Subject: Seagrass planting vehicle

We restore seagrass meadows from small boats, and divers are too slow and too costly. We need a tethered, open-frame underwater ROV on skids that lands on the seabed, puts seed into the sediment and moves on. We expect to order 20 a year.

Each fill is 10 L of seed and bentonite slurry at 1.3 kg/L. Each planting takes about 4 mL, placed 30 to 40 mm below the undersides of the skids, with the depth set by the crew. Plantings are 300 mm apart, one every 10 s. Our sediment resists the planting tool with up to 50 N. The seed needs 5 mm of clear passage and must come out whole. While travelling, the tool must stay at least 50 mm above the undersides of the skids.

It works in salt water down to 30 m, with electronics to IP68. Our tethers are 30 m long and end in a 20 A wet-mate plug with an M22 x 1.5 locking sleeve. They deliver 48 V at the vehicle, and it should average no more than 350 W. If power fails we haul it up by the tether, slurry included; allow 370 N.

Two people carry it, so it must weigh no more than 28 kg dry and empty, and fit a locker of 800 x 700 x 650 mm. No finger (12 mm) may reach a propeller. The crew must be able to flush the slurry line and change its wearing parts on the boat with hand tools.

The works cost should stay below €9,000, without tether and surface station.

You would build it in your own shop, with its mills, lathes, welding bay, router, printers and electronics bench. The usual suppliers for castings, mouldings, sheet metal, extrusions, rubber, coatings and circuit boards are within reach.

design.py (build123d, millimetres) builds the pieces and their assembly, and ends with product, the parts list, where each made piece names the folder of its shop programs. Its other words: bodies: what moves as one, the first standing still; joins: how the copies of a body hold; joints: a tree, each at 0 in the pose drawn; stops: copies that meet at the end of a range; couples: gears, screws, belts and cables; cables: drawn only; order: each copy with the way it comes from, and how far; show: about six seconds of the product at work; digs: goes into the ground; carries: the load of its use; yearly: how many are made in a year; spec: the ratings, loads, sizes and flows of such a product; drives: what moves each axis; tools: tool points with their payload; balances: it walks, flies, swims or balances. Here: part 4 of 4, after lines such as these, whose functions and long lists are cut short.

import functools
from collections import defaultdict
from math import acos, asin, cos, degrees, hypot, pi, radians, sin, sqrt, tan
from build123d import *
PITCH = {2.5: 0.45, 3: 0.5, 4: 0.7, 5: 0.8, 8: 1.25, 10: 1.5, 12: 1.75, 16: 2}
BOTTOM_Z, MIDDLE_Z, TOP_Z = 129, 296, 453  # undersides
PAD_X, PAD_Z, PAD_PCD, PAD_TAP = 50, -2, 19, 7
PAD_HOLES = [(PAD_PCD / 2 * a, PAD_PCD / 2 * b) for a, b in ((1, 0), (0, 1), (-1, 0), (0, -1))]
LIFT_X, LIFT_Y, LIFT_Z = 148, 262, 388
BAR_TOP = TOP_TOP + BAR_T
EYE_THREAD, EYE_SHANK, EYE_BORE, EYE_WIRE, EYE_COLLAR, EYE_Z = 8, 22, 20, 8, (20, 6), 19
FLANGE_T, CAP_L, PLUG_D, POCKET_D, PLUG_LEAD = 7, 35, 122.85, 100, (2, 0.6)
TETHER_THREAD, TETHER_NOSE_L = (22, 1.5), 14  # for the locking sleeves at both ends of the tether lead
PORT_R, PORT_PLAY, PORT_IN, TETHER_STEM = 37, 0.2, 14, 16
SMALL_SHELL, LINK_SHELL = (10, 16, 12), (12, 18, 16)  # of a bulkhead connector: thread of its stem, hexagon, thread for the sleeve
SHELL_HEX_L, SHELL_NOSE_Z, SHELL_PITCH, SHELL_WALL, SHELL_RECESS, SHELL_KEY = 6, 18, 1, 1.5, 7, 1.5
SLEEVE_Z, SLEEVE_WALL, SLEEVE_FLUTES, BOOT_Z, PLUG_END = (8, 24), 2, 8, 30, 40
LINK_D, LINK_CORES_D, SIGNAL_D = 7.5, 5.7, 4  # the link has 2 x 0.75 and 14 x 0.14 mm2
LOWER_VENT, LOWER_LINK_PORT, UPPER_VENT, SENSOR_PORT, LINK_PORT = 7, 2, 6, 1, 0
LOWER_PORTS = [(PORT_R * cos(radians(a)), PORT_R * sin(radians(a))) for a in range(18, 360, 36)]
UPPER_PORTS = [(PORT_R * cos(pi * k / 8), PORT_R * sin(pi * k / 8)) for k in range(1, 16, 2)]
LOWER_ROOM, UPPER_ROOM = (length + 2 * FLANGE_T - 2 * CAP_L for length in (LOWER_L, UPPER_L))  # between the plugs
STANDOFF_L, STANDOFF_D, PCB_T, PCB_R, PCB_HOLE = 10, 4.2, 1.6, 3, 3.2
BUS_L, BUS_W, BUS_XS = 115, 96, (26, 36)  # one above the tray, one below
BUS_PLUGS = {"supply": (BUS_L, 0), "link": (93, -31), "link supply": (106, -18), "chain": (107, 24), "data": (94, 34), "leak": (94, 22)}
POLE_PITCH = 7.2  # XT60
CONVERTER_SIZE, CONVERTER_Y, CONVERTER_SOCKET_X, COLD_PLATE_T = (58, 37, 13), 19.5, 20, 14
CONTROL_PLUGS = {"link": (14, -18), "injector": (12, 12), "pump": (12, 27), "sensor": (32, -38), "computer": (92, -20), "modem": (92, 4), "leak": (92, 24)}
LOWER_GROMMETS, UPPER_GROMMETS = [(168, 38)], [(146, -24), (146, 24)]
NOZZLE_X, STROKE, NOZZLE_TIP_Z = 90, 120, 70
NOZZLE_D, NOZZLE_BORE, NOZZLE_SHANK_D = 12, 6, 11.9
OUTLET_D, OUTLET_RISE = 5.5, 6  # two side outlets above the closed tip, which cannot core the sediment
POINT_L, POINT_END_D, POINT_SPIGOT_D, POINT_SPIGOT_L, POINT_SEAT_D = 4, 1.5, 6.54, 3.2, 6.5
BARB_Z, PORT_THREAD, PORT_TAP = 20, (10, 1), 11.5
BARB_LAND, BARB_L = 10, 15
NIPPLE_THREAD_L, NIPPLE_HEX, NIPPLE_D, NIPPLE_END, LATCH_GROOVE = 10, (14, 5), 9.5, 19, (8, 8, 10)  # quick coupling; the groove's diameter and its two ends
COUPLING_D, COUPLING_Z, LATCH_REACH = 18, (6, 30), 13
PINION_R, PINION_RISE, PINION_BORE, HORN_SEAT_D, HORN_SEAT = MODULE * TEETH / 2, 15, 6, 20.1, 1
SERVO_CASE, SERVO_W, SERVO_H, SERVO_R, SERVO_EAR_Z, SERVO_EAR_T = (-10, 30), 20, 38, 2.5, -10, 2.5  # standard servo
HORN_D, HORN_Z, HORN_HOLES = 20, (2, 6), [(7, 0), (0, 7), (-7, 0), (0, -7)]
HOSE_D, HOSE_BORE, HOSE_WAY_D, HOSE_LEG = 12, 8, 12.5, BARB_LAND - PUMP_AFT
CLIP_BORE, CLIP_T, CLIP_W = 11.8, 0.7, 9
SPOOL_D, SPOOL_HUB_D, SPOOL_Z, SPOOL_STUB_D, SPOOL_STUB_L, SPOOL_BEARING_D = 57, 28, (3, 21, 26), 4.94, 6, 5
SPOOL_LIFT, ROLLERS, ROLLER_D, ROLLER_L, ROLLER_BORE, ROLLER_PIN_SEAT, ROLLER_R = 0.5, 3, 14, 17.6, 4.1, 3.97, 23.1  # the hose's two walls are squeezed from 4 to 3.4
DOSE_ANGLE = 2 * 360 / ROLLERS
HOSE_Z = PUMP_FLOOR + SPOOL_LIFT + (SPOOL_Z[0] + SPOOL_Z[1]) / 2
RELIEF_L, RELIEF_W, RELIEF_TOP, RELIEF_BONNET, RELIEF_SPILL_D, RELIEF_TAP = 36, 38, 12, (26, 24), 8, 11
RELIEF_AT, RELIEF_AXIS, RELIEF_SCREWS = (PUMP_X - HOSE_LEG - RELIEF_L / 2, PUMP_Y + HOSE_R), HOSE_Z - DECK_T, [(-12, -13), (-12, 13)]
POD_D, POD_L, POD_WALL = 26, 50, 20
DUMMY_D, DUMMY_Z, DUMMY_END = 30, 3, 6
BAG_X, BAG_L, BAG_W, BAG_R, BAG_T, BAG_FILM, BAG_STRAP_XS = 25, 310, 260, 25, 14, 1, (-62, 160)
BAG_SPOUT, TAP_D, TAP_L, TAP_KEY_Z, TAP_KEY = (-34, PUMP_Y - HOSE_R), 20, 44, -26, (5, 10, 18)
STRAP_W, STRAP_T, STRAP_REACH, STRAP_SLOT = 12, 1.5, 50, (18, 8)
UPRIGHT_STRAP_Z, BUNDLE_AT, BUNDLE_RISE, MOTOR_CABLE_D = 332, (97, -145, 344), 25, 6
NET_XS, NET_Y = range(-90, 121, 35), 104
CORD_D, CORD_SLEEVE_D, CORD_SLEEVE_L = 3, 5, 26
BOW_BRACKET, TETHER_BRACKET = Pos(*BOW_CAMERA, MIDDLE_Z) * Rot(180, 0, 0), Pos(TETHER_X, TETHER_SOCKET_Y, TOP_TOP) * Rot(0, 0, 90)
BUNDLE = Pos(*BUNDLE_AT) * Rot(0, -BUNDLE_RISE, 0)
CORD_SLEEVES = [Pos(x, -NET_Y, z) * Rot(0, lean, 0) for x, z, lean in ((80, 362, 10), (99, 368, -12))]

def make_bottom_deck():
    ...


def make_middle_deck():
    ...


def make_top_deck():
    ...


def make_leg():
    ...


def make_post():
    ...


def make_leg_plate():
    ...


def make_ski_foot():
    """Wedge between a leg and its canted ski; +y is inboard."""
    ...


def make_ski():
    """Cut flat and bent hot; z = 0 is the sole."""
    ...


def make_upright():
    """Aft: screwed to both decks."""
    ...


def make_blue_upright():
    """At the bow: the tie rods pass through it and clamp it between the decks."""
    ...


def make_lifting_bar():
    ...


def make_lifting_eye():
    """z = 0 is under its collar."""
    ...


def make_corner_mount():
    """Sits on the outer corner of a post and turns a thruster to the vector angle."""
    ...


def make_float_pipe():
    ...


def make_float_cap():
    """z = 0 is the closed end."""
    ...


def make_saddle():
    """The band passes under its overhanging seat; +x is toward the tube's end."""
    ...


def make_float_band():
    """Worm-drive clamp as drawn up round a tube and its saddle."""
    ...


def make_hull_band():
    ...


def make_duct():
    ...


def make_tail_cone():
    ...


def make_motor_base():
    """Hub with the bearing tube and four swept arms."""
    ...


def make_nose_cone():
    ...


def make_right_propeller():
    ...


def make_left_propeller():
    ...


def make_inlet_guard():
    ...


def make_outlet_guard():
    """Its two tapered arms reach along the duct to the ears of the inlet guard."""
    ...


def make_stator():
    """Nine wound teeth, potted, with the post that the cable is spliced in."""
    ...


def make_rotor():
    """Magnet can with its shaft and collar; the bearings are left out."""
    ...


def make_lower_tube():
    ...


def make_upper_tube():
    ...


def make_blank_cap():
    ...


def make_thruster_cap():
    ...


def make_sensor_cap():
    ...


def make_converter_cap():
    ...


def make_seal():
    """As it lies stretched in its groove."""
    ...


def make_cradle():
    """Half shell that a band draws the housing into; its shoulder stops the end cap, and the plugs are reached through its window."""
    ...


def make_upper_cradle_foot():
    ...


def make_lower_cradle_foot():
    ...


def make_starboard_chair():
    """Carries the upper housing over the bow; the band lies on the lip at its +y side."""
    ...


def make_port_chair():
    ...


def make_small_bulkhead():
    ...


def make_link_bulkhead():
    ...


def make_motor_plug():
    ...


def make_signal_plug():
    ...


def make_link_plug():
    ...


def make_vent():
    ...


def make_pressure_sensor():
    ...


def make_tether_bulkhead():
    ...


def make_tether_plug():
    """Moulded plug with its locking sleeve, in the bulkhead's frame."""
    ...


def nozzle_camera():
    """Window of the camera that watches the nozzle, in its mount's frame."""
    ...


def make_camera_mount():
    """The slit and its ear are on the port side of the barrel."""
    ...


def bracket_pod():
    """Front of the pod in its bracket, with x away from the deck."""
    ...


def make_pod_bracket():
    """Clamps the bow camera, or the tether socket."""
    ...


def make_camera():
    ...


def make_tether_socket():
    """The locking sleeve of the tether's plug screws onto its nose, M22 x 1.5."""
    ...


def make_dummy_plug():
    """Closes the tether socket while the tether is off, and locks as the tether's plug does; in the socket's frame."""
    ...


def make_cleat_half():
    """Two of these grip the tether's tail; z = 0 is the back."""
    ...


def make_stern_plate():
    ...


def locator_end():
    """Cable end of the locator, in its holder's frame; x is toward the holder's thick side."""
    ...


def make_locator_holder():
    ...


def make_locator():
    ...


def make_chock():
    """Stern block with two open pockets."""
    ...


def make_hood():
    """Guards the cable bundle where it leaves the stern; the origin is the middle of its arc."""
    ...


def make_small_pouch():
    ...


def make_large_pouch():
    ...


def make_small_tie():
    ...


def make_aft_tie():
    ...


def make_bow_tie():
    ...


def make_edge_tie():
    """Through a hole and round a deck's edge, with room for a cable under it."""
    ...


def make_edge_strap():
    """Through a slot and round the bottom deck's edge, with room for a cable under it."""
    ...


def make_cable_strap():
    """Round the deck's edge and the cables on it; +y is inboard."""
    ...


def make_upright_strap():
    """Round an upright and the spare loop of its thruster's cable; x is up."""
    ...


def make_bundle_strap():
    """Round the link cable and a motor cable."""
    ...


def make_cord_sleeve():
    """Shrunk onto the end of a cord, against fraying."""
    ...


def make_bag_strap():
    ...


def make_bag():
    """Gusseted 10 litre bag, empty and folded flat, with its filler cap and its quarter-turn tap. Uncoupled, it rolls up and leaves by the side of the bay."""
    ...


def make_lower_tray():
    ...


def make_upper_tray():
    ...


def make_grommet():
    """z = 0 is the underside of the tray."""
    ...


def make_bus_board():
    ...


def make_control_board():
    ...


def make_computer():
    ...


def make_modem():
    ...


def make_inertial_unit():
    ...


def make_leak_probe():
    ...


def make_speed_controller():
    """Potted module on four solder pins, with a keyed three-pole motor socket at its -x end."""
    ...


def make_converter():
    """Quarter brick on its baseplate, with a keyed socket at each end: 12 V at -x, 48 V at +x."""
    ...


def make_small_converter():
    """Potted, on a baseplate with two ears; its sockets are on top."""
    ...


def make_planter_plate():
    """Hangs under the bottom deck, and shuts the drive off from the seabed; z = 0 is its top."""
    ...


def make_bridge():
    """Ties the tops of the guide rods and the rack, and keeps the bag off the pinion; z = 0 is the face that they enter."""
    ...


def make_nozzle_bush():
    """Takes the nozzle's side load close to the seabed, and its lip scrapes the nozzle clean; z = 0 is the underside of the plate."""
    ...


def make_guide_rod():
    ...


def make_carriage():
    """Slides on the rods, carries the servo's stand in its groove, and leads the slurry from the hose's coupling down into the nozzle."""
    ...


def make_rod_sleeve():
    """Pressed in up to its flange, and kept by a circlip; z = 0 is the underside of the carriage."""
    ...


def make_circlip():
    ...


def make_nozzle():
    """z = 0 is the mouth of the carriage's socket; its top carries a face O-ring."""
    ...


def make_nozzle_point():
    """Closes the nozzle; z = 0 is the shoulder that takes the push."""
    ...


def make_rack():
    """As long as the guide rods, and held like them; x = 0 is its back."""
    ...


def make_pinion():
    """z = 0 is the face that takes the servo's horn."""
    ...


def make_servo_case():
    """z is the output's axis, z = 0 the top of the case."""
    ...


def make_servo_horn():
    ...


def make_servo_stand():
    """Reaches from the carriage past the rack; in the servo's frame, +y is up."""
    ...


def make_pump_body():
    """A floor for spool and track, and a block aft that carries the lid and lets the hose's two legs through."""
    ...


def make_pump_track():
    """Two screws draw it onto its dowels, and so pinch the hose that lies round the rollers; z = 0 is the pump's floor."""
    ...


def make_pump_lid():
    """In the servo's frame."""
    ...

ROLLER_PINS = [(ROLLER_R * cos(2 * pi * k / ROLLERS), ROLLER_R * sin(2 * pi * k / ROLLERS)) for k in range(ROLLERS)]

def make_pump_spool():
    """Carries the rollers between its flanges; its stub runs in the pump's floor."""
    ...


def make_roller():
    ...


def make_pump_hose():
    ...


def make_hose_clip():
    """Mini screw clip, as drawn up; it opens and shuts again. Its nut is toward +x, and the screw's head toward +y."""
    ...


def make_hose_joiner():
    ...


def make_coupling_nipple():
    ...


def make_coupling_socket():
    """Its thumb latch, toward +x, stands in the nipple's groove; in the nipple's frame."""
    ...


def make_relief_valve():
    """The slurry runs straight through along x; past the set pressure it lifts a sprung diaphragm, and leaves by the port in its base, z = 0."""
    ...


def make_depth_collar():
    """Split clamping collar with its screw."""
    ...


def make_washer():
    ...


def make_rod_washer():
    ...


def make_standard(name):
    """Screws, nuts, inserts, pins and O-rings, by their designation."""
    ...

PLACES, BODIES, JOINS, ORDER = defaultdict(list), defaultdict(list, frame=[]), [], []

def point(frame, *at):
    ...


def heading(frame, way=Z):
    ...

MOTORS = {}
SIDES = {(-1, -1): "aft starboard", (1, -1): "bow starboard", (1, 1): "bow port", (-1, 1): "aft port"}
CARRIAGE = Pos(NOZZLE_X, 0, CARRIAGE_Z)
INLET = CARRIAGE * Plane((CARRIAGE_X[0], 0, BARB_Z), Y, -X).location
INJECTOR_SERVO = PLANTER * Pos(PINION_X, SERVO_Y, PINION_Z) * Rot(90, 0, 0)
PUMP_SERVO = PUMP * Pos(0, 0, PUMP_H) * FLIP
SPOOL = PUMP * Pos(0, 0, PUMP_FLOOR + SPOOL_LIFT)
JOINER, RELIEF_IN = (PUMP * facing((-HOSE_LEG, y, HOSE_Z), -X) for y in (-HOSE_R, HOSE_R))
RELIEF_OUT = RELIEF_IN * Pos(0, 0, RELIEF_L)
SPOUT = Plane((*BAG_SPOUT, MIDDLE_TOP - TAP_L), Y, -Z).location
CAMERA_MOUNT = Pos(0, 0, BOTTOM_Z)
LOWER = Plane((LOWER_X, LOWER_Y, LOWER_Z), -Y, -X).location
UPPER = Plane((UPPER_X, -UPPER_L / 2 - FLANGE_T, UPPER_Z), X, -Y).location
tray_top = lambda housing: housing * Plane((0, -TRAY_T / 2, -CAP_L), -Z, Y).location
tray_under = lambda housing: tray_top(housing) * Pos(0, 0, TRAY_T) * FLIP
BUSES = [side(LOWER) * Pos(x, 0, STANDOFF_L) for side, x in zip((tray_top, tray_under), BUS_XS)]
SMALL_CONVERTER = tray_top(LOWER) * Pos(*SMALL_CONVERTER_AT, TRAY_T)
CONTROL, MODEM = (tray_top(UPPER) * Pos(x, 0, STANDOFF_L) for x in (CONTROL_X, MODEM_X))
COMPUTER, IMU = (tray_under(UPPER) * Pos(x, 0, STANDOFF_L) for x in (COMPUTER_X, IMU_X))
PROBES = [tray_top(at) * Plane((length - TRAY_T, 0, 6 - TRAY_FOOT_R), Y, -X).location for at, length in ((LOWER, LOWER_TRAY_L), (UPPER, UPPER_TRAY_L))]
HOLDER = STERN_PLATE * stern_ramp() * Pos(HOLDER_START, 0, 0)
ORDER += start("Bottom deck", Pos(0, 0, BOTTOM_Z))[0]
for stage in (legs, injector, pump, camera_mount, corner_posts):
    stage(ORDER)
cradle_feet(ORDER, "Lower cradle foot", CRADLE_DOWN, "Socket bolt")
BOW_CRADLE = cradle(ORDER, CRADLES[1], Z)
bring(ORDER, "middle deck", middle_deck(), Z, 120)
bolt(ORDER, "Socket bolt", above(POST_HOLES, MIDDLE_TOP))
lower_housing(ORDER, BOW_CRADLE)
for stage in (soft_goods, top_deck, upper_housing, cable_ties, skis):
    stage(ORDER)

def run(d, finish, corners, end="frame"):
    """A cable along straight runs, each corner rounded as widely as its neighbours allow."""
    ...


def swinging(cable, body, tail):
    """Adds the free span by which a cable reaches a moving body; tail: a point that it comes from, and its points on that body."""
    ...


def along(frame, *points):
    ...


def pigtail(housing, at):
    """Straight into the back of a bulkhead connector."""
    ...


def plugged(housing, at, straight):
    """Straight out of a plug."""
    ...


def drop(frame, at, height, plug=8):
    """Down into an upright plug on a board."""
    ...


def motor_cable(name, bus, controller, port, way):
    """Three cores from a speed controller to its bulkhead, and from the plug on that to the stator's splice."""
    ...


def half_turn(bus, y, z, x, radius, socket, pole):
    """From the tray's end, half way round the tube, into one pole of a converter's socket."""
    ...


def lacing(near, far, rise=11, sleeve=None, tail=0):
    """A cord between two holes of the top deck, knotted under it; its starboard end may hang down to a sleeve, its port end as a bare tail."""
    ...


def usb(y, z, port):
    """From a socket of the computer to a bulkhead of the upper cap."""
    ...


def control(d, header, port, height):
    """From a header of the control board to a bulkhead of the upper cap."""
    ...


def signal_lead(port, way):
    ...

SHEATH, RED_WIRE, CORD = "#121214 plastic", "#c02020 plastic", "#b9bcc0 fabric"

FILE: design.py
LOWER_TOP, LOWER_UNDER, UPPER_TOP, UPPER_UNDER = tray_top(LOWER), tray_under(LOWER), tray_top(UPPER), tray_under(UPPER)
bundled = lambda y, length: along(BUNDLE, (-59, y, 0), (STRAP_W, y, 0), (length, y, 0))
pod_tail = lambda at, length: along(at, (0, 0, -POD_L - 8 - length), (0, 0, -POD_L - 8))
servo_tail = lambda at, length: along(at, (SERVO_CASE[1] + 4 + length, 0, 5 - SERVO_H), (SERVO_CASE[1] + 4, 0, 5 - SERVO_H))

# Rails
#   48 V, 19 A peak, 8 A continuous: from the tether socket by the tether lead and the bulkhead to the three converters, which take 36 to 75 V and lose 5 %.
#     The surface supply gives 56 V, of which the 30 m tether (2 x 2.5 mm2) drops 8 at the peak. It, its 20 A main fuse, its latching stop button,
#     which cuts every drive, and the tether belong to the control station and are left out.
#   12 V, 50 A, twice: each converter on the bow cap feeds one bus board with two lift and two vector thrusters, so that diving and running load both alike.
#     One motor may draw 17 A. Each board's shunt is read by control board U8, and the computer trims that board's pulses to hold it at 34 A.
#   12 V, 6 A, 3.9 A drawn: the small converter, which no thruster shares; by the top bus board's 5 A fuse F5 and the link's 0.75 mm2 pair to the control board and the modem.
#   7.4 V, 3 A: control board U2, for the servos, which move in turn.   5 V, 3 A: U1, for computer, cameras and locator.   3.3 V: U3, for logic.
# Drives and sensors
#   8 thruster motors: a 30 A speed controller each, behind a 30 A fuse; 3 x 1.5 mm2 motor cable; sensorless, no brake. Pulses from U4 by the link cable.
#   Injector and pump servos: U4 outputs 8 and 9, four-core leads with feedback. The watchdog U5 switches all of U4's outputs off.
#   The servos' feedback and their current, which shows a blocked nozzle: U7 and U8. Cameras and locator: the computer's USB sockets. Depth sensor and inertial unit: I2C.
#   Leak probes: the control board's leak input, which only warns the computer, so that it draws the nozzle and surfaces.
# Each lead parts at a bulkhead connector; the pigtails inside end in MR30, Micro-Fit, JST or USB plugs.
# A sheathed cable is drawn as one strand, without its cores and the plugs on the boards
CABLES = [
    *motor_cable("aft starboard lift", 1, 3, 9, [(-200, -184, 250), (-238, -184, 298), (-190, -188, 340), (-192, -196, 428)]),
    *motor_cable("bow starboard lift", 0, 1, 1, [(-222, -112, 250), (-284, -88, 262), (-284, -87, 322), (-165, -87, 319), (-118, -141, 320), *bundled(LINK_D / 2, 36), (96, -196, 428)]),
    *motor_cable("bow port lift", 0, 2, 3, [(-200, -68, 252), (-208, -2, 246), (-284, 20, 250), (-284, 22, 320), (-243, 48, 319), (-243, 112, 319), (-215, 135, 378), (-160, 146, 350), (-110, 151, 318),
                                           (90, 151, 318), (140, 142, 398), (170, 136, 386), (170, 164, 337), (170, 171, 325), (170, 192, 289), (216, 206, 326), (192, 196, 428)]),
    *motor_cable("aft port lift", 1, 0, 5, [(-180, -12, 222), (-146, -2, 268), (-143, -12, 336), (-250, -16, 449), (-250, 100, 449), (-205, 156, 440), (-192, 196, 428)]),
    *motor_cable("aft port vector", 0, 3, 4, [(-184, -52, 192), (-200, 10, 168), (-250, 62, 151), (-290, 100, 152)]),
    *motor_cable("bow port vector", 1, 1, 6, [(-165, -20, 152), (-125, 137, 149), (205, 137, 149), (268, 110, 152)]),
    *motor_cable("bow starboard vector", 1, 2, 8, [(-185, -92, 158), (-140, -60, 149), (250, -58, 149), (284, -58, 150), (282, -108, 164)]),
    *motor_cable("aft starboard vector", 0, 0, 0, [(-215, -116, 172), (-262, -88, 148), (-300, -96, 160)]),
    # Link: 12 V, eight pulse lines, the tether's data pair, the leak line and both boards' currents; it has a plug at each end
    run(LINK_D, SHEATH, [*plugged(LOWER, LOWER_PORTS[LOWER_LINK_PORT], 20), (-215, -92, 262), (-276, -76, 272), (-276, -76, 328), (-150, -76, 324),
                         (-105, -135, 332), (-78, -149, 328), (-45, -149, 319), *bundled(-MOTOR_CABLE_D / 2, 40), (185, -149, 319), (232, -194, 312), (292, -200, 322), (334, -202, 352), *plugged(UPPER, UPPER_PORTS[LINK_PORT], 27)[::-1]]),
    run(LINK_CORES_D, SHEATH, [*drop(BUSES[0], BUS_PLUGS["link"], 33)[::-1], point(LOWER_TOP, 40, -8, 45), *pigtail(LOWER, LOWER_PORTS[LOWER_LINK_PORT])]),
    control(LINK_CORES_D, "link", LINK_PORT, 30),
    # Tether lead, in a black sleeve
    run(7.5, SHEATH, [*along(LOWER, (0, 0, 66), (0, 0, 100)), (-198, -52, 216), (-150, -29, 250), (-152, -26, 334), (-272, -26, 440), (-264, -46, 477), (-222, -118, 474), (30, -118, 474), (105, -118, 492),
                      *pod_tail(TETHER_BRACKET * bracket_pod(), 35)]),
    # Servos, cameras and locator: pigtails inside the upper housing, and leads outside
    control(SIGNAL_D, "injector", 2, 24), control(SIGNAL_D, "pump", 3, 24), usb(0, 12, 5), usb(18, 4, 7), usb(0, 4, 4),
    swinging(signal_lead(2, [(232, -190, 372), (212, -170, 332), (184, -135, 326), (184, -2, 320), (186, 2, 256), (232, 8, 226), (240, 43, 216), (226, 43, 216)]), "carriage", servo_tail(INJECTOR_SERVO, 24)),
    signal_lead(3, [(222, -184, 362), (206, -160, 336), (190, -132, 332), (190, 12, 324), (192, 14, 280), (214, 52, 250), (196, 84, 209), *servo_tail(PUMP_SERVO, 36)]),
    signal_lead(5, [(252, -184, 318), (215, -165, 316), (194, -138, 316), (192, -38, 316), (192, -22, 316), (196, -22, 178), (165, -50, 150), (30, -50, 150), (0, -12, 153), (-62, -8, 159),
                    *pod_tail(CAMERA_MOUNT * nozzle_camera(), 82)]),
    signal_lead(7, [(340, -190, 310), (312, -184, 282), (274, -160, 304), (274, -60, 296), (266, -22, 284), (206, 26, 288), (176, 54, 284), *pod_tail(BOW_BRACKET * bracket_pod(), 34)]),
    signal_lead(4, [(226, -182, 340), (202, -154, 326), (198, -128, 324), (198, -60, 315), (198, 110, 315), (198, 143, 315), (-115, 143, 316), (-165, 118, 356), (-200, 110, 378),
                    *along(HOLDER * locator_end(), (0, 0, 30), (0, 0, 6))]),
    # In the lower housing: 48 V to each converter, 12 V to each bus board and for the link, data pair, pulses to the second board, leak probe
    *[run(2.8, colour, [*along(side, (-CAP_L + 18, y, 3), (10, y, 6), (22, y - 2, 32), (70, y + 3, 38), (150, y + 5, 38)), *half_turn(k, y + 5, z, LOWER_ROOM - 12, radius, CONVERTER_SOCKET_X, pole)])
      for k, side in enumerate((LOWER_TOP, LOWER_UNDER)) for y, z, radius, pole, colour in ((2, 36, 45, POLE_PITCH / 2, RED_WIRE), (5, 32, 41, -POLE_PITCH / 2, SHEATH))],
    *[run(4.5, colour, [*along(bus, (BUS_L - 10, y, PCB_T + 4), (BUS_L + 28, y, PCB_T + 4)), *half_turn(k, y, z, LOWER_ROOM - 22, radius, -CONVERTER_SOCKET_X, y)])
      for k, bus in enumerate(BUSES) for y, z, radius, colour in ((-POLE_PITCH / 2, 27, 48, RED_WIRE), (POLE_PITCH / 2, 33, 53, SHEATH))],
    *[run(1.8, colour, [*along(LOWER_TOP, (-CAP_L + 18, y, 5), (8, y, 12), (20, y - 4, 34), (70, y - 6, 38), (150, y - 12, 36)), *along(SMALL_CONVERTER, (10, 2 * y + 10, 32), (10, 2 * y + 10, 17))]) for y, colour in ((-6, RED_WIRE), (-4, SHEATH))],
    *[run(2, colour, [*along(SMALL_CONVERTER, (-10, y, 17), (-10, y, 30)), *drop(BUSES[0] * Pos(0, y), BUS_PLUGS["link supply"], 23)]) for y, colour in ((-1.5, RED_WIRE), (1.5, SHEATH))],
    run(2.5, "#e8c818 plastic", [*along(LOWER_TOP, (-CAP_L + 18, -3, 3), (8, -3, 8), (18, 4, 30), (50, 26, 36)), *drop(BUSES[0], BUS_PLUGS["data"], 24, 6)]),
    run(3, "#8a8d92 plastic", [*drop(BUSES[0], BUS_PLUGS["chain"], 22, 6)[::-1], *along(LOWER_TOP, (*LOWER_GROMMETS[0], 30), (*LOWER_GROMMETS[0], -30)), *drop(BUSES[1], BUS_PLUGS["link"], 25)]),
    run(1.5, "#e8c818 plastic", [*along(PROBES[0], (0, 0, 4), (0, 0, 30)), point(BUSES[1], 112, 30, 32), *drop(BUSES[1], BUS_PLUGS["leak"], 20, 6)]),
    # In the upper housing
    run(2.5, "#8a8d92 plastic", [*along(UPPER, (*UPPER_PORTS[SENSOR_PORT], -PORT_IN), (*UPPER_PORTS[SENSOR_PORT], -50)), *drop(CONTROL, CONTROL_PLUGS["sensor"], 24, 6)]),
    *[run(2.2, colour, [*drop(CONTROL * Pos(0, 5 * k), CONTROL_PLUGS["computer"], 24, 6)[::-1], *along(UPPER_TOP, (146, 5 * k - 24, 34), (146, 5 * k - 24, -34 + 3 * k)), *drop(COMPUTER, (47 + 3.5 * k, 24.5), 24 - 3 * k, 8.5)])
      for k, colour in ((-1, RED_WIRE), (0, SHEATH), (1, "#8a8d92 plastic"))],
    *[run(2.2, colour, [*drop(CONTROL * Pos(0, y), CONTROL_PLUGS["modem"], 26, 6)[::-1], *drop(MODEM, (-13, y - 10), 26, 10)]) for y, colour in ((-3.5, RED_WIRE), (0, SHEATH), (3.5, "#e8c818 plastic"))],
    run(3, "#2a5db0 plastic", [*along(MODEM, (-18.5, 10, 8), (-29, 10, 10)), *along(UPPER_UNDER, (146, -22, -8), (146, -22, 14), (128, -38, 20), (60, -38, 22), (22, -38, 30), (20, -20, 22)), point(COMPUTER, -24.5, -20, 12)]),
    run(2, "#8a8d92 plastic", [*drop(IMU, (-9, 0), 28, 5)[::-1], *drop(COMPUTER, (36, 24.5), 28, 8.5)]),
    run(1.5, "#e8c818 plastic", [*along(PROBES[1], (0, 0, 4), (0, 0, 30)), *along(UPPER_TOP, (146, 28, -36), (146, 28, 30)), *drop(CONTROL, CONTROL_PLUGS["leak"], 20, 6)]),
    # Slurry hoses, 8 bore, braided for 10 bar: bag to pump, and relief valve to the moving carriage.
    # The bag's coupling takes a fresh-water line to flush pump and valve, and the carriage's a syringe to clear the nozzle.
    run(CLIP_BORE, "#3a3d42 plastic", [point(SPOUT, 0, 0, COUPLING_Z[1]), (*BAG_SPOUT, BOTTOM_Z + HOSE_Z), *along(JOINER, (0, 0, 2 + BARB_L), (0, 0, 2))]),
    swinging(run(CLIP_BORE, "#3a3d42 plastic", [*along(RELIEF_OUT, (0, 0, 0), (0, 0, BARB_L), (0, 0, 90)), (-104, 68, 186)]), "carriage", along(INLET, *[(0, 0, COUPLING_Z[1] + z) for z in (2 * BARB_L, BARB_L, 0)])),
    # Cords across the top deck's opening, which hold the full bag down; their tails hang in the bay; laced evenly
    *[lacing(near, far, tail=tail) for near, far, tail in zip(NET_XS, NET_XS[1:], (0, 0, 70, 110, 80))],
    lacing(*NET_XS[-2:], sleeve=CORD_SLEEVES[0], tail=65),
    lacing(NET_XS[-1], NET_XS[0], 11 + CORD_D, CORD_SLEEVES[1]),
]


# ---------------------------------------------------------------- product

WHITE, BLACK, RED, BLUE, YELLOW, GREEN = (f"{colour} plastic" for colour in ("#eceef0", "#16171a", "#d0283a", "#1446c0", "#e8c818", "#37743f"))
ANODISED, ALUMINIUM, STAINLESS, ACETAL = "#17181c anodised aluminium", "aluminium 6061-T6", "stainless steel 316", "acetal (POM)"


def made(folder, material, finish, **more):
    return {"folder": folder, "material": material, "finish": finish, **more}


def bought(name, material, finish, grams, **more):
    return {"bought": name, "material": material, "finish": finish, "grams": grams, **more}


def thread(male, d, start, end, pitch=None):
    return {"male": male, "d": d, "pitch": pitch or PITCH[d], "from": list(start), "to": list(end)}


THRUSTER = "ducted ROV thruster, flooded brushless motor 12 V 17 A 200 W, 36 N, 76 propeller of either hand, with its cable potted in"
INJECTOR_UNIT = "underwater geared servo 7.4 V 2.5 A 4 Nm 360 degrees, O-ring sealed, with magnetic encoder"
PUMP_UNIT = "underwater geared servo 7.4 V 2.5 A 4 Nm continuous, O-ring sealed, with magnetic encoder"
COUPLING = "quick coupling with thumb latch, 8 bar, 6 clear: nipple M10 x 1 with sealant on its thread, socket with 8 hose tail"
port_thread = [thread(True, SMALL_SHELL[0], (0, 0, 0), (0, 0, -PORT_IN))]
shell_threads = lambda shell: [thread(True, shell[0], (0, 0, 0), (0, 0, -PORT_IN)), thread(True, shell[2], (0, 0, SHELL_NOSE_Z), (0, 0, SHELL_HEX_L), SHELL_PITCH)]
sleeve_thread = lambda shell: [thread(False, shell[2], (0, 0, SLEEVE_Z[0]), (0, 0, SHELL_NOSE_Z), SHELL_PITCH)]
tap_mouth = lambda depth: (BAG_SPOUT[0] - BAG_X, BAG_SPOUT[1], depth - TAP_L)
horn_threads = [thread(False, 3, (*at, HORN_Z[1]), (*at, HORN_Z[0])) for at in HORN_HOLES]

PIECES = {
    "Bottom deck": made("bottom_deck", "HDPE", WHITE),
    "Middle deck": made("middle_deck", "HDPE", WHITE),
    "Top deck": made("top_deck", "HDPE", WHITE),
    "Post": made("post", "aluminium 6063-T6", ANODISED),
    "Leg": made("leg", "aluminium 6063-T6", ANODISED),
    "Leg plate": made("leg_plate", "aluminium 5052-H32", ANODISED),
    "Ski foot": made("ski_foot", "PETG", BLACK),
    "Ski": made("ski", "PP", "#b80f5c plastic"),
    "White upright": made("upright", "PETG", WHITE),
    "Blue upright": made("blue_upright", "PETG", BLUE),
    "Yellow upright": made("upright", "PETG", YELLOW),
    "Corner mount": made("corner_mount", "PETG", BLACK),
    "Float pipe": made("float_pipe", "ABS", "#1e1f24 plastic"),
    "Saddle": made("saddle", "PETG", WHITE),
    "Lifting bar": made("lifting_bar", ALUMINIUM, "aluminium"),
    "Inlet guard": made("inlet_guard", "PA12", GREEN),
    "Outlet guard": made("outlet_guard", "PA12", GREEN),
    "Lower tube": made("lower_tube", ALUMINIUM, ANODISED),
    "Upper tube": made("upper_tube", ALUMINIUM, ANODISED),
    "Blank cap": made("blank_cap", ALUMINIUM, ANODISED),
    "Thruster cap": made("thruster_cap", ALUMINIUM, ANODISED),
    "Sensor cap": made("sensor_cap", ALUMINIUM, ANODISED),
    "Converter cap": made("converter_cap", ALUMINIUM, ANODISED),
    "Cradle": made("cradle", "PETG", RED),
    "Upper cradle foot": made("upper_cradle_foot", "PETG", BLUE),
    "Lower cradle foot": made("lower_cradle_foot", "PETG", BLUE),
    "Starboard chair": made("starboard_chair", "PETG", BLACK),
    "Port chair": made("port_chair", "PETG", BLACK),
    "Camera mount": made("camera_mount", "PETG", RED),
    "Pod bracket": made("pod_bracket", "PETG", BLACK),
    "Stern plate": made("stern_plate", "aluminium 5052-H32", "aluminium"),
    "Locator holder": made("locator_holder", "PETG", RED),
    "Chock": made("chock", "PETG", RED),
    "Hood": made("hood", "PETG", YELLOW),
    "Lower tray": made("lower_tray", "aluminium 5052-H32", "aluminium"),
    "Upper tray": made("upper_tray", "aluminium 5052-H32", "aluminium"),
    "Bus board": made("bus_board", "FR4", "#1c6b3a plastic"),
    "Control board": made("control_board", "FR4", "#1c6b3a plastic"),
    "Planter plate": made("planter_plate", ACETAL, BLACK),
    "Bridge": made("bridge", ACETAL, BLACK),
    "Guide rod": made("guide_rod", STAINLESS, STAINLESS),
    "Carriage": made("carriage", ACETAL, BLACK),
    "Rod sleeve": made("rod_sleeve", ACETAL, WHITE),
    "Nozzle": made("nozzle", STAINLESS, STAINLESS),
    "Nozzle point": made("nozzle_point", STAINLESS, STAINLESS),
    "Nozzle bush": made("nozzle_bush", ACETAL, BLACK),
    "Rack": made("rack", STAINLESS, STAINLESS),
    "Pinion": made("pinion", ACETAL, WHITE),
    "Servo stand": made("servo_stand", ALUMINIUM, ANODISED),
    "Pump body": made("pump_body", ACETAL, BLACK),
    "Pump track": made("pump_track", ACETAL, BLACK),
    "Pump lid": made("pump_lid", ACETAL, BLACK),
    "Pump spool": made("pump_spool", ALUMINIUM, ANODISED),
    "Roller": made("roller", ACETAL, WHITE),
    "Duct": bought(THRUSTER, "PC", BLACK, 110, threads=[thread(False, 3, (PAD_X, a, PAD_Z + b), (PAD_X - PAD_TAP, a, PAD_Z + b)) for a, b in PAD_HOLES]),
    "Tail cone": bought(THRUSTER, "PC", BLACK, 10),
    "Motor base": bought(THRUSTER, "PC", BLACK, 18),
    "Nose cone": bought(THRUSTER, "PC", BLACK, 18),
    "Right propeller": bought(THRUSTER, "PC", "#3f7fb4 plastic", 16),
    "Left propeller": bought(THRUSTER, "PC", "#3f7fb4 plastic", 16),
    "Arm screw": bought(THRUSTER, STAINLESS, STAINLESS, 0.4),
    "Nose screw": bought(THRUSTER, STAINLESS, STAINLESS, 1),
    "Stator": bought(THRUSTER, "copper", "#a8642c paint", 60),
    "Rotor": bought(THRUSTER, STAINLESS, STAINLESS, 66),
    "Injector servo": bought(INJECTOR_UNIT, ALUMINIUM, ANODISED, 78),
    "Injector servo horn": bought(INJECTOR_UNIT, ALUMINIUM, "aluminium", 6, threads=horn_threads),
    "Pump servo": bought(PUMP_UNIT, ALUMINIUM, ANODISED, 78),
    "Pump servo horn": bought(PUMP_UNIT, ALUMINIUM, "aluminium", 6, threads=horn_threads),
    "Speed controller": bought("reversible brushless speed controller 12 V 30 A with MR30 socket", "FR4", "#2a5db0 plastic", 16),
    "Converter": bought("quarter-brick DC-DC converter 48 V to 12 V 600 W, baseplate cooled, with input fuse and keyed sockets", ALUMINIUM, "aluminium", 100),
    "Small converter": bought("potted DC-DC converter 48 V to 12 V 75 W with input fuse and keyed sockets", ALUMINIUM, "aluminium", 40),
    "Computer": bought("single-board computer 5 V 7 W", "FR4", "#1c6b3a plastic", 55),
    "Modem": bought("two-wire Ethernet tether modem 12 V 2 W", "FR4", "#2a5db0 plastic", 24),
    "Inertial unit": bought("nine-axis inertial sensor board 5 V 0.1 W", "FR4", "#2a5db0 plastic", 5),
    "Leak probe": bought("leak probe, sponge tip on two contacts", "FR4", "#2a5db0 plastic", 1),
    "Camera": bought("sealed underwater camera 5 V 1 W, 26 x 50", ALUMINIUM, ANODISED, 60),
    "Locator": bought("acoustic positioning locator 5 V 0.5 W, potted", "PVC", BLACK, 55),
    "Pressure sensor": bought("M10 depth sensor 30 bar 3.3 V with face O-ring", ALUMINIUM, ANODISED, 12, threads=port_thread),
    "Motor bulkhead": bought("M10 bulkhead connector 3 poles 20 A, keyed, 60 bar, with face O-ring and pigtail", ALUMINIUM, ANODISED, 12, threads=shell_threads(SMALL_SHELL)),
    "Signal bulkhead": bought("M10 bulkhead connector 4 poles 5 A, keyed, 60 bar, with face O-ring and pigtail", ALUMINIUM, ANODISED, 11, threads=shell_threads(SMALL_SHELL)),
    "Link bulkhead": bought("M12 bulkhead connector 16 poles 5 A, keyed, 60 bar, with face O-ring and pigtail", ALUMINIUM, ANODISED, 18, threads=shell_threads(LINK_SHELL)),
    "Motor plug": bought("underwater cable plug 3 poles 20 A with locking sleeve, for 6 mm cable", ACETAL, BLACK, 8, threads=sleeve_thread(SMALL_SHELL)),
    "Signal plug": bought("underwater cable plug 4 poles 5 A with locking sleeve, for 4 mm cable", ACETAL, BLACK, 7, threads=sleeve_thread(SMALL_SHELL)),
    "Link plug": bought("underwater cable plug 16 poles 5 A with locking sleeve, for 7.5 mm cable", ACETAL, BLACK, 13, threads=sleeve_thread(LINK_SHELL)),
    "Seal": bought("O-ring 116 x 3, NBR 70", "rubber NBR", "black rubber", 3),
    "Float cap": bought("socket cap for 2 inch ABS pipe", "ABS", "#1e1f24 plastic", 45),
    "Lifting eye": bought("collar eye bolt M8 x 22, working load 140 kg", STAINLESS, STAINLESS, 55, threads=[thread(True, EYE_THREAD, (0, 0, 0), (0, 0, -EYE_SHANK))]),
    "Circlip": bought("circlip DIN 471 14 x 1", STAINLESS, STAINLESS, 0.6, flexible=True),
    "Hose clip": bought("mini screw hose clip 9 wide, 11 to 13", STAINLESS, STAINLESS, 5),
    "Grommet": bought("open grommet, 16 bore, for a 20 hole in 2 mm sheet", "rubber", "black rubber", 1),
    "Washer": bought("wide washer ISO 7093 M5", STAINLESS, STAINLESS, 1.5),
    "Rod washer": bought("wide washer ISO 7093 M4", STAINLESS, STAINLESS, 0.8),
    "Vent": bought("M10 vent plug with face O-ring", ALUMINIUM, ANODISED, 11, threads=port_thread),
    "Tether bulkhead": bought("M16 wet-mate bulkhead connector 4 poles 20 A with face O-ring", STAINLESS, "black rubber", 90, threads=[thread(True, 16, (0, 0, 0), (0, 0, -18)), thread(True, TETHER_THREAD[0], (0, 0, 44), (0, 0, 30), TETHER_THREAD[1])]),
    "Tether plug": bought("wet-mate cable plug 4 poles 20 A with locking sleeve", ACETAL, "#1d4f7a plastic", 30, threads=[thread(False, TETHER_THREAD[0], (0, 0, 34), (0, 0, 44), TETHER_THREAD[1])]),
    "Tether socket": bought("wet-mate inline tether socket 4 poles 48 V 20 A, keyed, threaded for a locking sleeve", ACETAL, BLACK, 60, threads=[thread(True, TETHER_THREAD[0], (0, 0, TETHER_NOSE_L), (0, 0, 0), TETHER_THREAD[1])]),
    "Dummy plug": bought("dummy plug for a wet-mate socket, with locking sleeve", ACETAL, BLACK, 10, threads=[thread(False, TETHER_THREAD[0], (0, 0, DUMMY_Z), (0, 0, TETHER_NOSE_L), TETHER_THREAD[1])]),
    "Cleat half": bought("half of a two-bolt cable cleat, for 10 mm cable", "PP", BLACK, 10),
    "Float band": bought("worm-drive hose clamp 12.7 wide, 70 to 90", STAINLESS, STAINLESS, 28, flexible=True),
    "Hull band": bought("worm-drive hose clamp 12.7 wide, 120 to 140", STAINLESS, STAINLESS, 40, flexible=True),
    "Depth collar": bought("split clamp collar 10 x 24 x 9", STAINLESS, STAINLESS, 26),
    "Pump hose": bought("PTFE-reinforced silicone peristaltic pump hose 8 x 12, 4 bar", "silicone", "#e6dcc0 plastic", 14, tube=HOSE_D),
    "Hose joiner": bought("barbed hose joiner 8", "PP", WHITE, 1),
    "Coupling nipple": bought(COUPLING, ACETAL, WHITE, 3, threads=[thread(True, PORT_THREAD[0], (0, 0, 0), (0, 0, -NIPPLE_THREAD_L), PORT_THREAD[1])]),
    "Coupling socket": bought(COUPLING, ACETAL, WHITE, 8),
    "Relief valve": bought("diaphragm relief valve for slurry, set to 2.5 bar, 6 clear, with 8 hose tails", "PP", "#8a8d92 plastic", 45, threads=[thread(False, 5, (*at, 0), (*at, RELIEF_TAP)) for at in RELIEF_SCREWS]),
    "Bag": bought("gusseted slurry bag 10 L with tap and filler cap", "TPE", "#30343a plastic", 200, threads=[thread(False, PORT_THREAD[0], tap_mouth(0), tap_mouth(PORT_TAP), PORT_THREAD[1])]),
    "Bag strap": bought("hook-and-loop strap 12 wide, long", "fabric", "#16171a fabric", 8),
    "Cable strap": bought("hook-and-loop strap 12 wide, short", "fabric", "#8e1c2c fabric", 2),
    **{name: bought("hook-and-loop strap 12 wide, short", "fabric", "#8e1c2c fabric", 1) for name in ("Upright strap", "Bundle strap")},
    "Edge strap": bought("hook-and-loop strap 12 wide, short", "fabric", "#16171a fabric", 1),
    "Cord sleeve": bought("heat-shrink sleeve 6, cut to 26", "PVC", YELLOW, 0.3),
    "Yellow tie": bought("cable tie 3.6 x 250", "PA6", YELLOW, 1, flexible=True),
    "Small pouch": bought("soft trim weight, shot in cloth, 300 g", "fabric", "#15151a fabric", 300),
    "Large pouch": bought("soft trim weight, shot in cloth, 900 g", "fabric", "#4c565f fabric", 900),
    **{name: bought("cable tie 3.6 x 250", "PA6", BLACK, 1, flexible=True) for name in ("Small tie", "Aft tie", "Bow tie", "Edge tie")},
}

# Screws and nuts are A4 stainless. Those in aluminium go in with insulating PTFE jointing paste, which keeps the sea out of the threads; those in steel, with medium threadlocker.
STANDARD = {
    "Long bolt": "ISO7380 M5x30", "Short bolt": "ISO7380 M5x25", "Socket bolt": "ISO4762 M5x25", "Lock nut": "ISO7040 M5", "Deck screw": "TAPPING 4.8x25", "Tie rod": "ROD M4x200", "Rod nut": "ISO10511 M4", "Eye nut": "ISO7040 M8",
    "Foot screw": "ISO4762 M5x16", "Ski screw": "ISO10642 M4x16", "Foot insert": "INSERT M4x8", "Mount insert": "INSERT M5x10", "Upright insert": "INSERT M5x10",
    "Mount screw": "ISO10642 M3x12", "Outrigger screw": "ISO4762 M3x16", "Cone screw": "TAPPING 2.9x13", "Cap screw": "ISO10642 M3x8",
    "Port nut": "ISO4035 M10", "Link nut": "ISO4035 M12", "Bulkhead nut": "ISO4035 M16", "Cradle screw": "ISO4762 M4x16", "Shell insert": "INSERT M4x8", "Cradle insert": "INSERT M5x10", "Tray screw": "ISO7380 M3x8",
    "Standoff": "STANDOFF M3x10", "Computer standoff": "STANDOFF M2.5x10", "Board screw": "ISO7045 M3x6", "Computer screw": "ISO7045 M2.5x6",
    "Converter bolt": "ISO4762 M3x20", "Small converter bolt": "ISO4762 M3x10", "Converter nut": "ISO10511 M3", "Pinch screw": "ISO4762 M4x20", "Pinch nut": "ISO10511 M4", "Holder screw": "TAPPING 4.2x13",
    "Rod screw": "ISO10642 M5x16", "Bush screw": "ISO7380 M4x16", "Servo screw": "ISO7380 M3x10", "Pinion screw": "ISO10642 M3x12", "Stand screw": "ISO4762 M4x40",
    "Lid screw": "ISO7380 M3x10", "Spool screw": "ISO10642 M3x30", "Roller pin": "ISO2338 4x26", "Pump bolt": "ISO4762 M4x60", "Nozzle seal": "ORING 8x1.5", "Set screw": "ISO4026 M5x12",
    "Pump insert": "INSERT M5x10", "Track pin": "ISO2338 4x16", "Track screw": "ISO4762 M5x70", "Cleat bolt": "ISO4762 M5x50",
}
PIECES |= {name: {"bought": size, **({"material": STAINLESS, "finish": STAINLESS} if size.startswith(("ISO", "TAPPING", "ROD")) else {})} for name, size in STANDARD.items()}

STROKE_ANGLE = degrees(STROKE / PINION_R)
JOINTS = [{"name": name, "type": "hinge", "on": "frame", "moves": name + " propeller", "at": list(at.position), "axis": heading(at)} for name, (at, _, _) in MOTORS.items()] + [
    {"name": "injector", "type": "slide", "on": "frame", "moves": "carriage", "at": list(CARRIAGE.position), "axis": [0, 0, -1], "range": [0, STROKE]},
    {"name": "pinion", "type": "hinge", "on": "carriage", "moves": "pinion", "at": list(INJECTOR_SERVO.position), "axis": heading(INJECTOR_SERVO)},
    {"name": "pump", "type": "hinge", "on": "frame", "moves": "pump rotor", "at": list(SPOOL.position), "axis": [0, 0, 1]},
    *[{"name": f"roller {k + 1}", "type": "hinge", "on": "pump rotor", "moves": f"roller {k + 1}", "at": list(point(SPOOL, *at, SPOOL_Z[0])), "axis": [0, 0, 1]} for k, at in enumerate(ROLLER_PINS)],
]
DRIVES = [{"joint": name, "by": [stator, rotor], "rated": 0.35, "peak": 0.5, "speed": 18000} for name, (_, stator, rotor) in MOTORS.items()] + [
    {"joint": "injector", "by": ["Injector servo-1", "Injector servo horn-1"], "rated": 90, "peak": 180, "speed": 95},
    {"joint": "pump", "by": ["Pump servo-1", "Pump servo horn-1"], "rated": 2, "peak": 4, "speed": 270},
]


def thrust(lift, vector):
    """Propeller angles; the left-handed ones turn the other way."""
    return {f"{side} {kind}": angle * sx * sy for (sx, sy), side in SIDES.items() for kind, angle in (("lift", lift), ("vector", vector * sx))}


def copies(piece, shape=None):
    shape = shape or make_standard(STANDARD[piece])
    return [place * shape for place in PLACES[piece]]


if __name__ == "__main__":
    aft_upright, servo_case, servo_horn, edge_tie, small_bulkhead = make_upright(), make_servo_case(), make_servo_horn(), make_edge_tie(), make_small_bulkhead()
    assembly = Compound(children=[
        *copies("Bottom deck", make_bottom_deck()),  # Bottom deck
        *copies("Middle deck", make_middle_deck()),  # Middle deck
        *copies("Top deck", make_top_deck()),  # Top deck
        *copies("Post", make_post()),  # Post
        *copies("Leg", make_leg()),  # Leg
        *copies("Leg plate", make_leg_plate()),  # Leg plate
        *copies("Ski foot", make_ski_foot()),  # Ski foot
        *copies("Ski", make_ski()),  # Ski
        *copies("White upright", aft_upright),  # White upright
        *copies("Blue upright", make_blue_upright()),  # Blue upright
        *copies("Yellow upright", aft_upright),  # Yellow upright
        *copies("Corner mount", make_corner_mount()),  # Corner mount
        *copies("Float pipe", make_float_pipe()),  # Float pipe
        *copies("Float cap", make_float_cap()),  # Float cap
        *copies("Saddle", make_saddle()),  # Saddle
        *copies("Lifting bar", make_lifting_bar()),  # Lifting bar
        *copies("Lifting eye", make_lifting_eye()),  # Lifting eye
        *copies("Duct", make_duct()),  # Duct
        *copies("Tail cone", make_tail_cone()),  # Tail cone
        *copies("Motor base", make_motor_base()),  # Motor base
        *copies("Nose cone", make_nose_cone()),  # Nose cone
        *copies("Right propeller", make_right_propeller()),  # Right propeller
        *copies("Left propeller", make_left_propeller()),  # Left propeller
        *copies("Arm screw", make_standard("TAPPING 2.2x9.5")),  # Arm screw
        *copies("Nose screw", make_standard("TAPPING 2.9x19")),  # Nose screw
        *copies("Inlet guard", make_inlet_guard()),  # Inlet guard
        *copies("Outlet guard", make_outlet_guard()),  # Outlet guard
        *copies("Lower tube", make_lower_tube()),  # Lower tube
        *copies("Upper tube", make_upper_tube()),  # Upper tube
        *copies("Blank cap", make_blank_cap()),  # Blank cap
        *copies("Thruster cap", make_thruster_cap()),  # Thruster cap
        *copies("Sensor cap", make_sensor_cap()),  # Sensor cap
        *copies("Converter cap", make_converter_cap()),  # Converter cap
        *copies("Seal", make_seal()),  # Seal
        *copies("Cradle", make_cradle()),  # Cradle
        *copies("Upper cradle foot", make_upper_cradle_foot()),  # Upper cradle foot
        *copies("Lower cradle foot", make_lower_cradle_foot()),  # Lower cradle foot
        *copies("Starboard chair", make_starboard_chair()),  # Starboard chair
        *copies("Port chair", make_port_chair()),  # Port chair
        *copies("Camera mount", make_camera_mount()),  # Camera mount
        *copies("Pod bracket", make_pod_bracket()),  # Pod bracket
        *copies("Stern plate", make_stern_plate()),  # Stern plate
        *copies("Locator holder", make_locator_holder()),  # Locator holder
        *copies("Chock", make_chock()),  # Chock
        *copies("Hood", make_hood()),  # Hood
        *copies("Lower tray", make_lower_tray()),  # Lower tray
        *copies("Upper tray", make_upper_tray()),  # Upper tray
        *copies("Bus board", make_bus_board()),  # Bus board
        *copies("Control board", make_control_board()),  # Control board
        *copies("Planter plate", make_planter_plate()),  # Planter plate
        *copies("Bridge", make_bridge()),  # Bridge
        *copies("Guide rod", make_guide_rod()),  # Guide rod
        *copies("Carriage", make_carriage()),  # Carriage
        *copies("Rod sleeve", make_rod_sleeve()),  # Rod sleeve
        *copies("Nozzle", make_nozzle()),  # Nozzle
        *copies("Nozzle point", make_nozzle_point()),  # Nozzle point
        *copies("Nozzle bush", make_nozzle_bush()),  # Nozzle bush

        *copies("Rack", make_rack()),  # Rack
        *copies("Pinion", make_pinion()),  # Pinion
        *copies("Servo stand", make_servo_stand()),  # Servo stand
        *copies("Pump body", make_pump_body()),  # Pump body
        *copies("Pump track", make_pump_track()),  # Pump track
        *copies("Pump lid", make_pump_lid()),  # Pump lid
        *copies("Pump spool", make_pump_spool()),  # Pump spool
        *copies("Roller", make_roller()),  # Roller
        *copies("Stator", make_stator()),  # Stator
        *copies("Rotor", make_rotor()),  # Rotor
        *copies("Injector servo", servo_case),  # Injector servo
        *copies("Injector servo horn", servo_horn),  # Injector servo horn
        *copies("Pump servo", servo_case),  # Pump servo
        *copies("Pump servo horn", servo_horn),  # Pump servo horn
        *copies("Speed controller", make_speed_controller()),  # Speed controller
        *copies("Converter", make_converter()),  # Converter
        *copies("Small converter", make_small_converter()),  # Small converter
        *copies("Computer", make_computer()),  # Computer
        *copies("Modem", make_modem()),  # Modem
        *copies("Inertial unit", make_inertial_unit()),  # Inertial unit
        *copies("Leak probe", make_leak_probe()),  # Leak probe
        *copies("Camera", make_camera()),  # Camera
        *copies("Locator", make_locator()),  # Locator
        *copies("Pressure sensor", make_pressure_sensor()),  # Pressure sensor
        *copies("Motor bulkhead", small_bulkhead),  # Motor bulkhead
        *copies("Signal bulkhead", small_bulkhead),  # Signal bulkhead
        *copies("Link bulkhead", make_link_bulkhead()),  # Link bulkhead
        *copies("Motor plug", make_motor_plug()),  # Motor plug
        *copies("Signal plug", make_signal_plug()),  # Signal plug
        *copies("Link plug", make_link_plug()),  # Link plug
        *copies("Grommet", make_grommet()),  # Grommet
        *copies("Washer", make_washer()),  # Washer
        *copies("Rod washer", make_rod_washer()),  # Rod washer
        *copies("Vent", make_vent()),  # Vent
        *copies("Tether bulkhead", make_tether_bulkhead()),  # Tether bulkhead
        *copies("Tether plug", make_tether_plug()),  # Tether plug
        *copies("Tether socket", make_tether_socket()),  # Tether socket
        *copies("Dummy plug", make_dummy_plug()),  # Dummy plug
        *copies("Cleat half", make_cleat_half()),  # Cleat half
        *copies("Float band", make_float_band()),  # Float band
        *copies("Hull band", make_hull_band()),  # Hull band
        *copies("Depth collar", make_depth_collar()),  # Depth collar
        *copies("Circlip", make_circlip()),  # Circlip
        *copies("Pump hose", make_pump_hose()),  # Pump hose
        *copies("Hose joiner", make_hose_joiner()),  # Hose joiner
        *copies("Coupling nipple", make_coupling_nipple()),  # Coupling nipple
        *copies("Coupling socket", make_coupling_socket()),  # Coupling socket
        *copies("Relief valve", make_relief_valve()),  # Relief valve
        *copies("Hose clip", make_hose_clip()),  # Hose clip
        *copies("Bag", make_bag()),  # Bag
        *copies("Bag strap", make_bag_strap()),  # Bag strap
        *copies("Cable strap", make_cable_strap()),  # Cable strap
        *copies("Small pouch", make_small_pouch()),  # Small pouch
        *copies("Large pouch", make_large_pouch()),  # Large pouch
        *copies("Small tie", make_small_tie()),  # Small tie
        *copies("Aft tie", make_aft_tie()),  # Aft tie
        *copies("Bow tie", make_bow_tie()),  # Bow tie
        *copies("Edge tie", edge_tie),  # Edge tie
        *copies("Edge strap", make_edge_strap()),  # Edge strap
        *copies("Yellow tie", edge_tie),  # Yellow tie
        *copies("Upright strap", make_upright_strap()),  # Upright strap
        *copies("Bundle strap", make_bundle_strap()),  # Bundle strap
        *copies("Cord sleeve", make_cord_sleeve()),  # Cord sleeve
        *copies("Long bolt"),  # Long bolt
        *copies("Short bolt"),  # Short bolt
        *copies("Socket bolt"),  # Socket bolt
        *copies("Lock nut"),  # Lock nut
        *copies("Deck screw"),  # Deck screw
        *copies("Tie rod"),  # Tie rod
        *copies("Rod nut"),  # Rod nut
        *copies("Cleat bolt"),  # Cleat bolt
        *copies("Eye nut"),  # Eye nut
        *copies("Foot screw"),  # Foot screw
        *copies("Ski screw"),  # Ski screw
        *copies("Foot insert"),  # Foot insert
        *copies("Mount insert"),  # Mount insert
        *copies("Upright insert"),  # Upright insert
        *copies("Mount screw"),  # Mount screw
        *copies("Outrigger screw"),  # Outrigger screw
        *copies("Cone screw"),  # Cone screw
        *copies("Cap screw"),  # Cap screw
        *copies("Port nut"),  # Port nut
        *copies("Link nut"),  # Link nut
        *copies("Bulkhead nut"),  # Bulkhead nut
        *copies("Cradle screw"),  # Cradle screw
        *copies("Shell insert"),  # Shell insert
        *copies("Cradle insert"),  # Cradle insert
        *copies("Tray screw"),  # Tray screw
        *copies("Standoff"),  # Standoff
        *copies("Computer standoff"),  # Computer standoff
        *copies("Board screw"),  # Board screw
        *copies("Computer screw"),  # Computer screw
        *copies("Converter bolt"),  # Converter bolt
        *copies("Small converter bolt"),  # Small converter bolt
        *copies("Converter nut"),  # Converter nut
        *copies("Pinch screw"),  # Pinch screw
        *copies("Pinch nut"),  # Pinch nut
        *copies("Holder screw"),  # Holder screw
        *copies("Rod screw"),  # Rod screw
        *copies("Bush screw"),  # Bush screw
        *copies("Servo screw"),  # Servo screw
        *copies("Pinion screw"),  # Pinion screw
        *copies("Stand screw"),  # Stand screw
        *copies("Lid screw"),  # Lid screw
        *copies("Spool screw"),  # Spool screw
        *copies("Roller pin"),  # Roller pin
        *copies("Pump bolt"),  # Pump bolt
        *copies("Pump insert"),  # Pump insert
        *copies("Track pin"),  # Track pin
        *copies("Track screw"),  # Track screw
        *copies("Nozzle seal"),  # Nozzle seal
        *copies("Set screw"),  # Set screw
    ])

product = {
    "name": "Seagrass-planting ROV on skis",
    "yearly": 20,
    "pieces": PIECES,
    "bodies": dict(BODIES),
    "joins": JOINS,
    "joints": JOINTS,
    "drives": DRIVES,
    "stops": [{"joint": "injector", "at": 0, "between": ["Rod sleeve-1", "Bridge-1"]}, {"joint": "injector", "at": STROKE, "between": ["Rod sleeve-1", "Depth collar-1"]}],
    "couples": [{"follows": "pinion", "drive": "injector", "ratio": -STROKE_ANGLE / STROKE, "between": ["Pinion-1", "Rack-1"]}],
    "tools": [{"on": "Nozzle point-1", "at": [NOZZLE_X, 0, NOZZLE_TIP_Z], "payload_kg": 5}],
    "digs": ["Nozzle-1", "Nozzle point-1"],
    "balances": True,
    "carries": [{"on": ["Middle deck-1"], "newtons": 130}],  # a full bag, in air
    "cables": CABLES,
    "order": ORDER,
    "show": [
        {"move": thrust(-720, 0), "seconds": 1, "steady": True},
        {"move": {"injector": STROKE, **thrust(-1440, 0)}, "seconds": 1.5},
        {"move": {"pump": DOSE_ANGLE, **{f"roller {k + 1}": -DOSE_ANGLE * (ROLLER_R / (ROLLER_D / 2) + 1) for k in range(ROLLERS)}}, "seconds": 1.1},
        {"move": {"injector": 0}, "seconds": 1.5},
        {"move": thrust(0, 1440), "seconds": 1.5, "steady": True},
    ],
    "spec": {"grams": 23000, "size": [750, None, 570], "volts": 48, "watts": 350, "ip": 68, "mates": [["Tether socket-1", "M22x1.5"]],
             "flows": [{"of": "water", "bar": 3, "in": list(point(INLET, 0, 0, COUPLING_Z[1] + BARB_L - 2)), "out": [NOZZLE_X, NOZZLE_D / 2 - 1.5, NOZZLE_TIP_Z + POINT_L + OUTLET_RISE], "bore": 5}],
             "work": [{"drive": "injector", "by": "motor", "out": "injector", "travel": STROKE, "newtons": 50, "rated": 90}],
             "loads": [{"on": "Nozzle point-1", "newtons": 50, "way": [0, 0, 1], "at": [NOZZLE_X, 0, NOZZLE_TIP_Z]},
                       {"on": "Nozzle-1", "newtons": 100, "way": [-1, 0, 0], "at": [NOZZLE_X, 0, NOZZLE_TIP_Z]},  # full thrust ahead
                       {"on": "Lifting eye-1", "newtons": 370, "way": [0, 0, 1], "at": [LIFT_X, 0, BAR_TOP + EYE_Z + EYE_BORE / 2]}]},  # lifted out by the tether, with a full bag
}
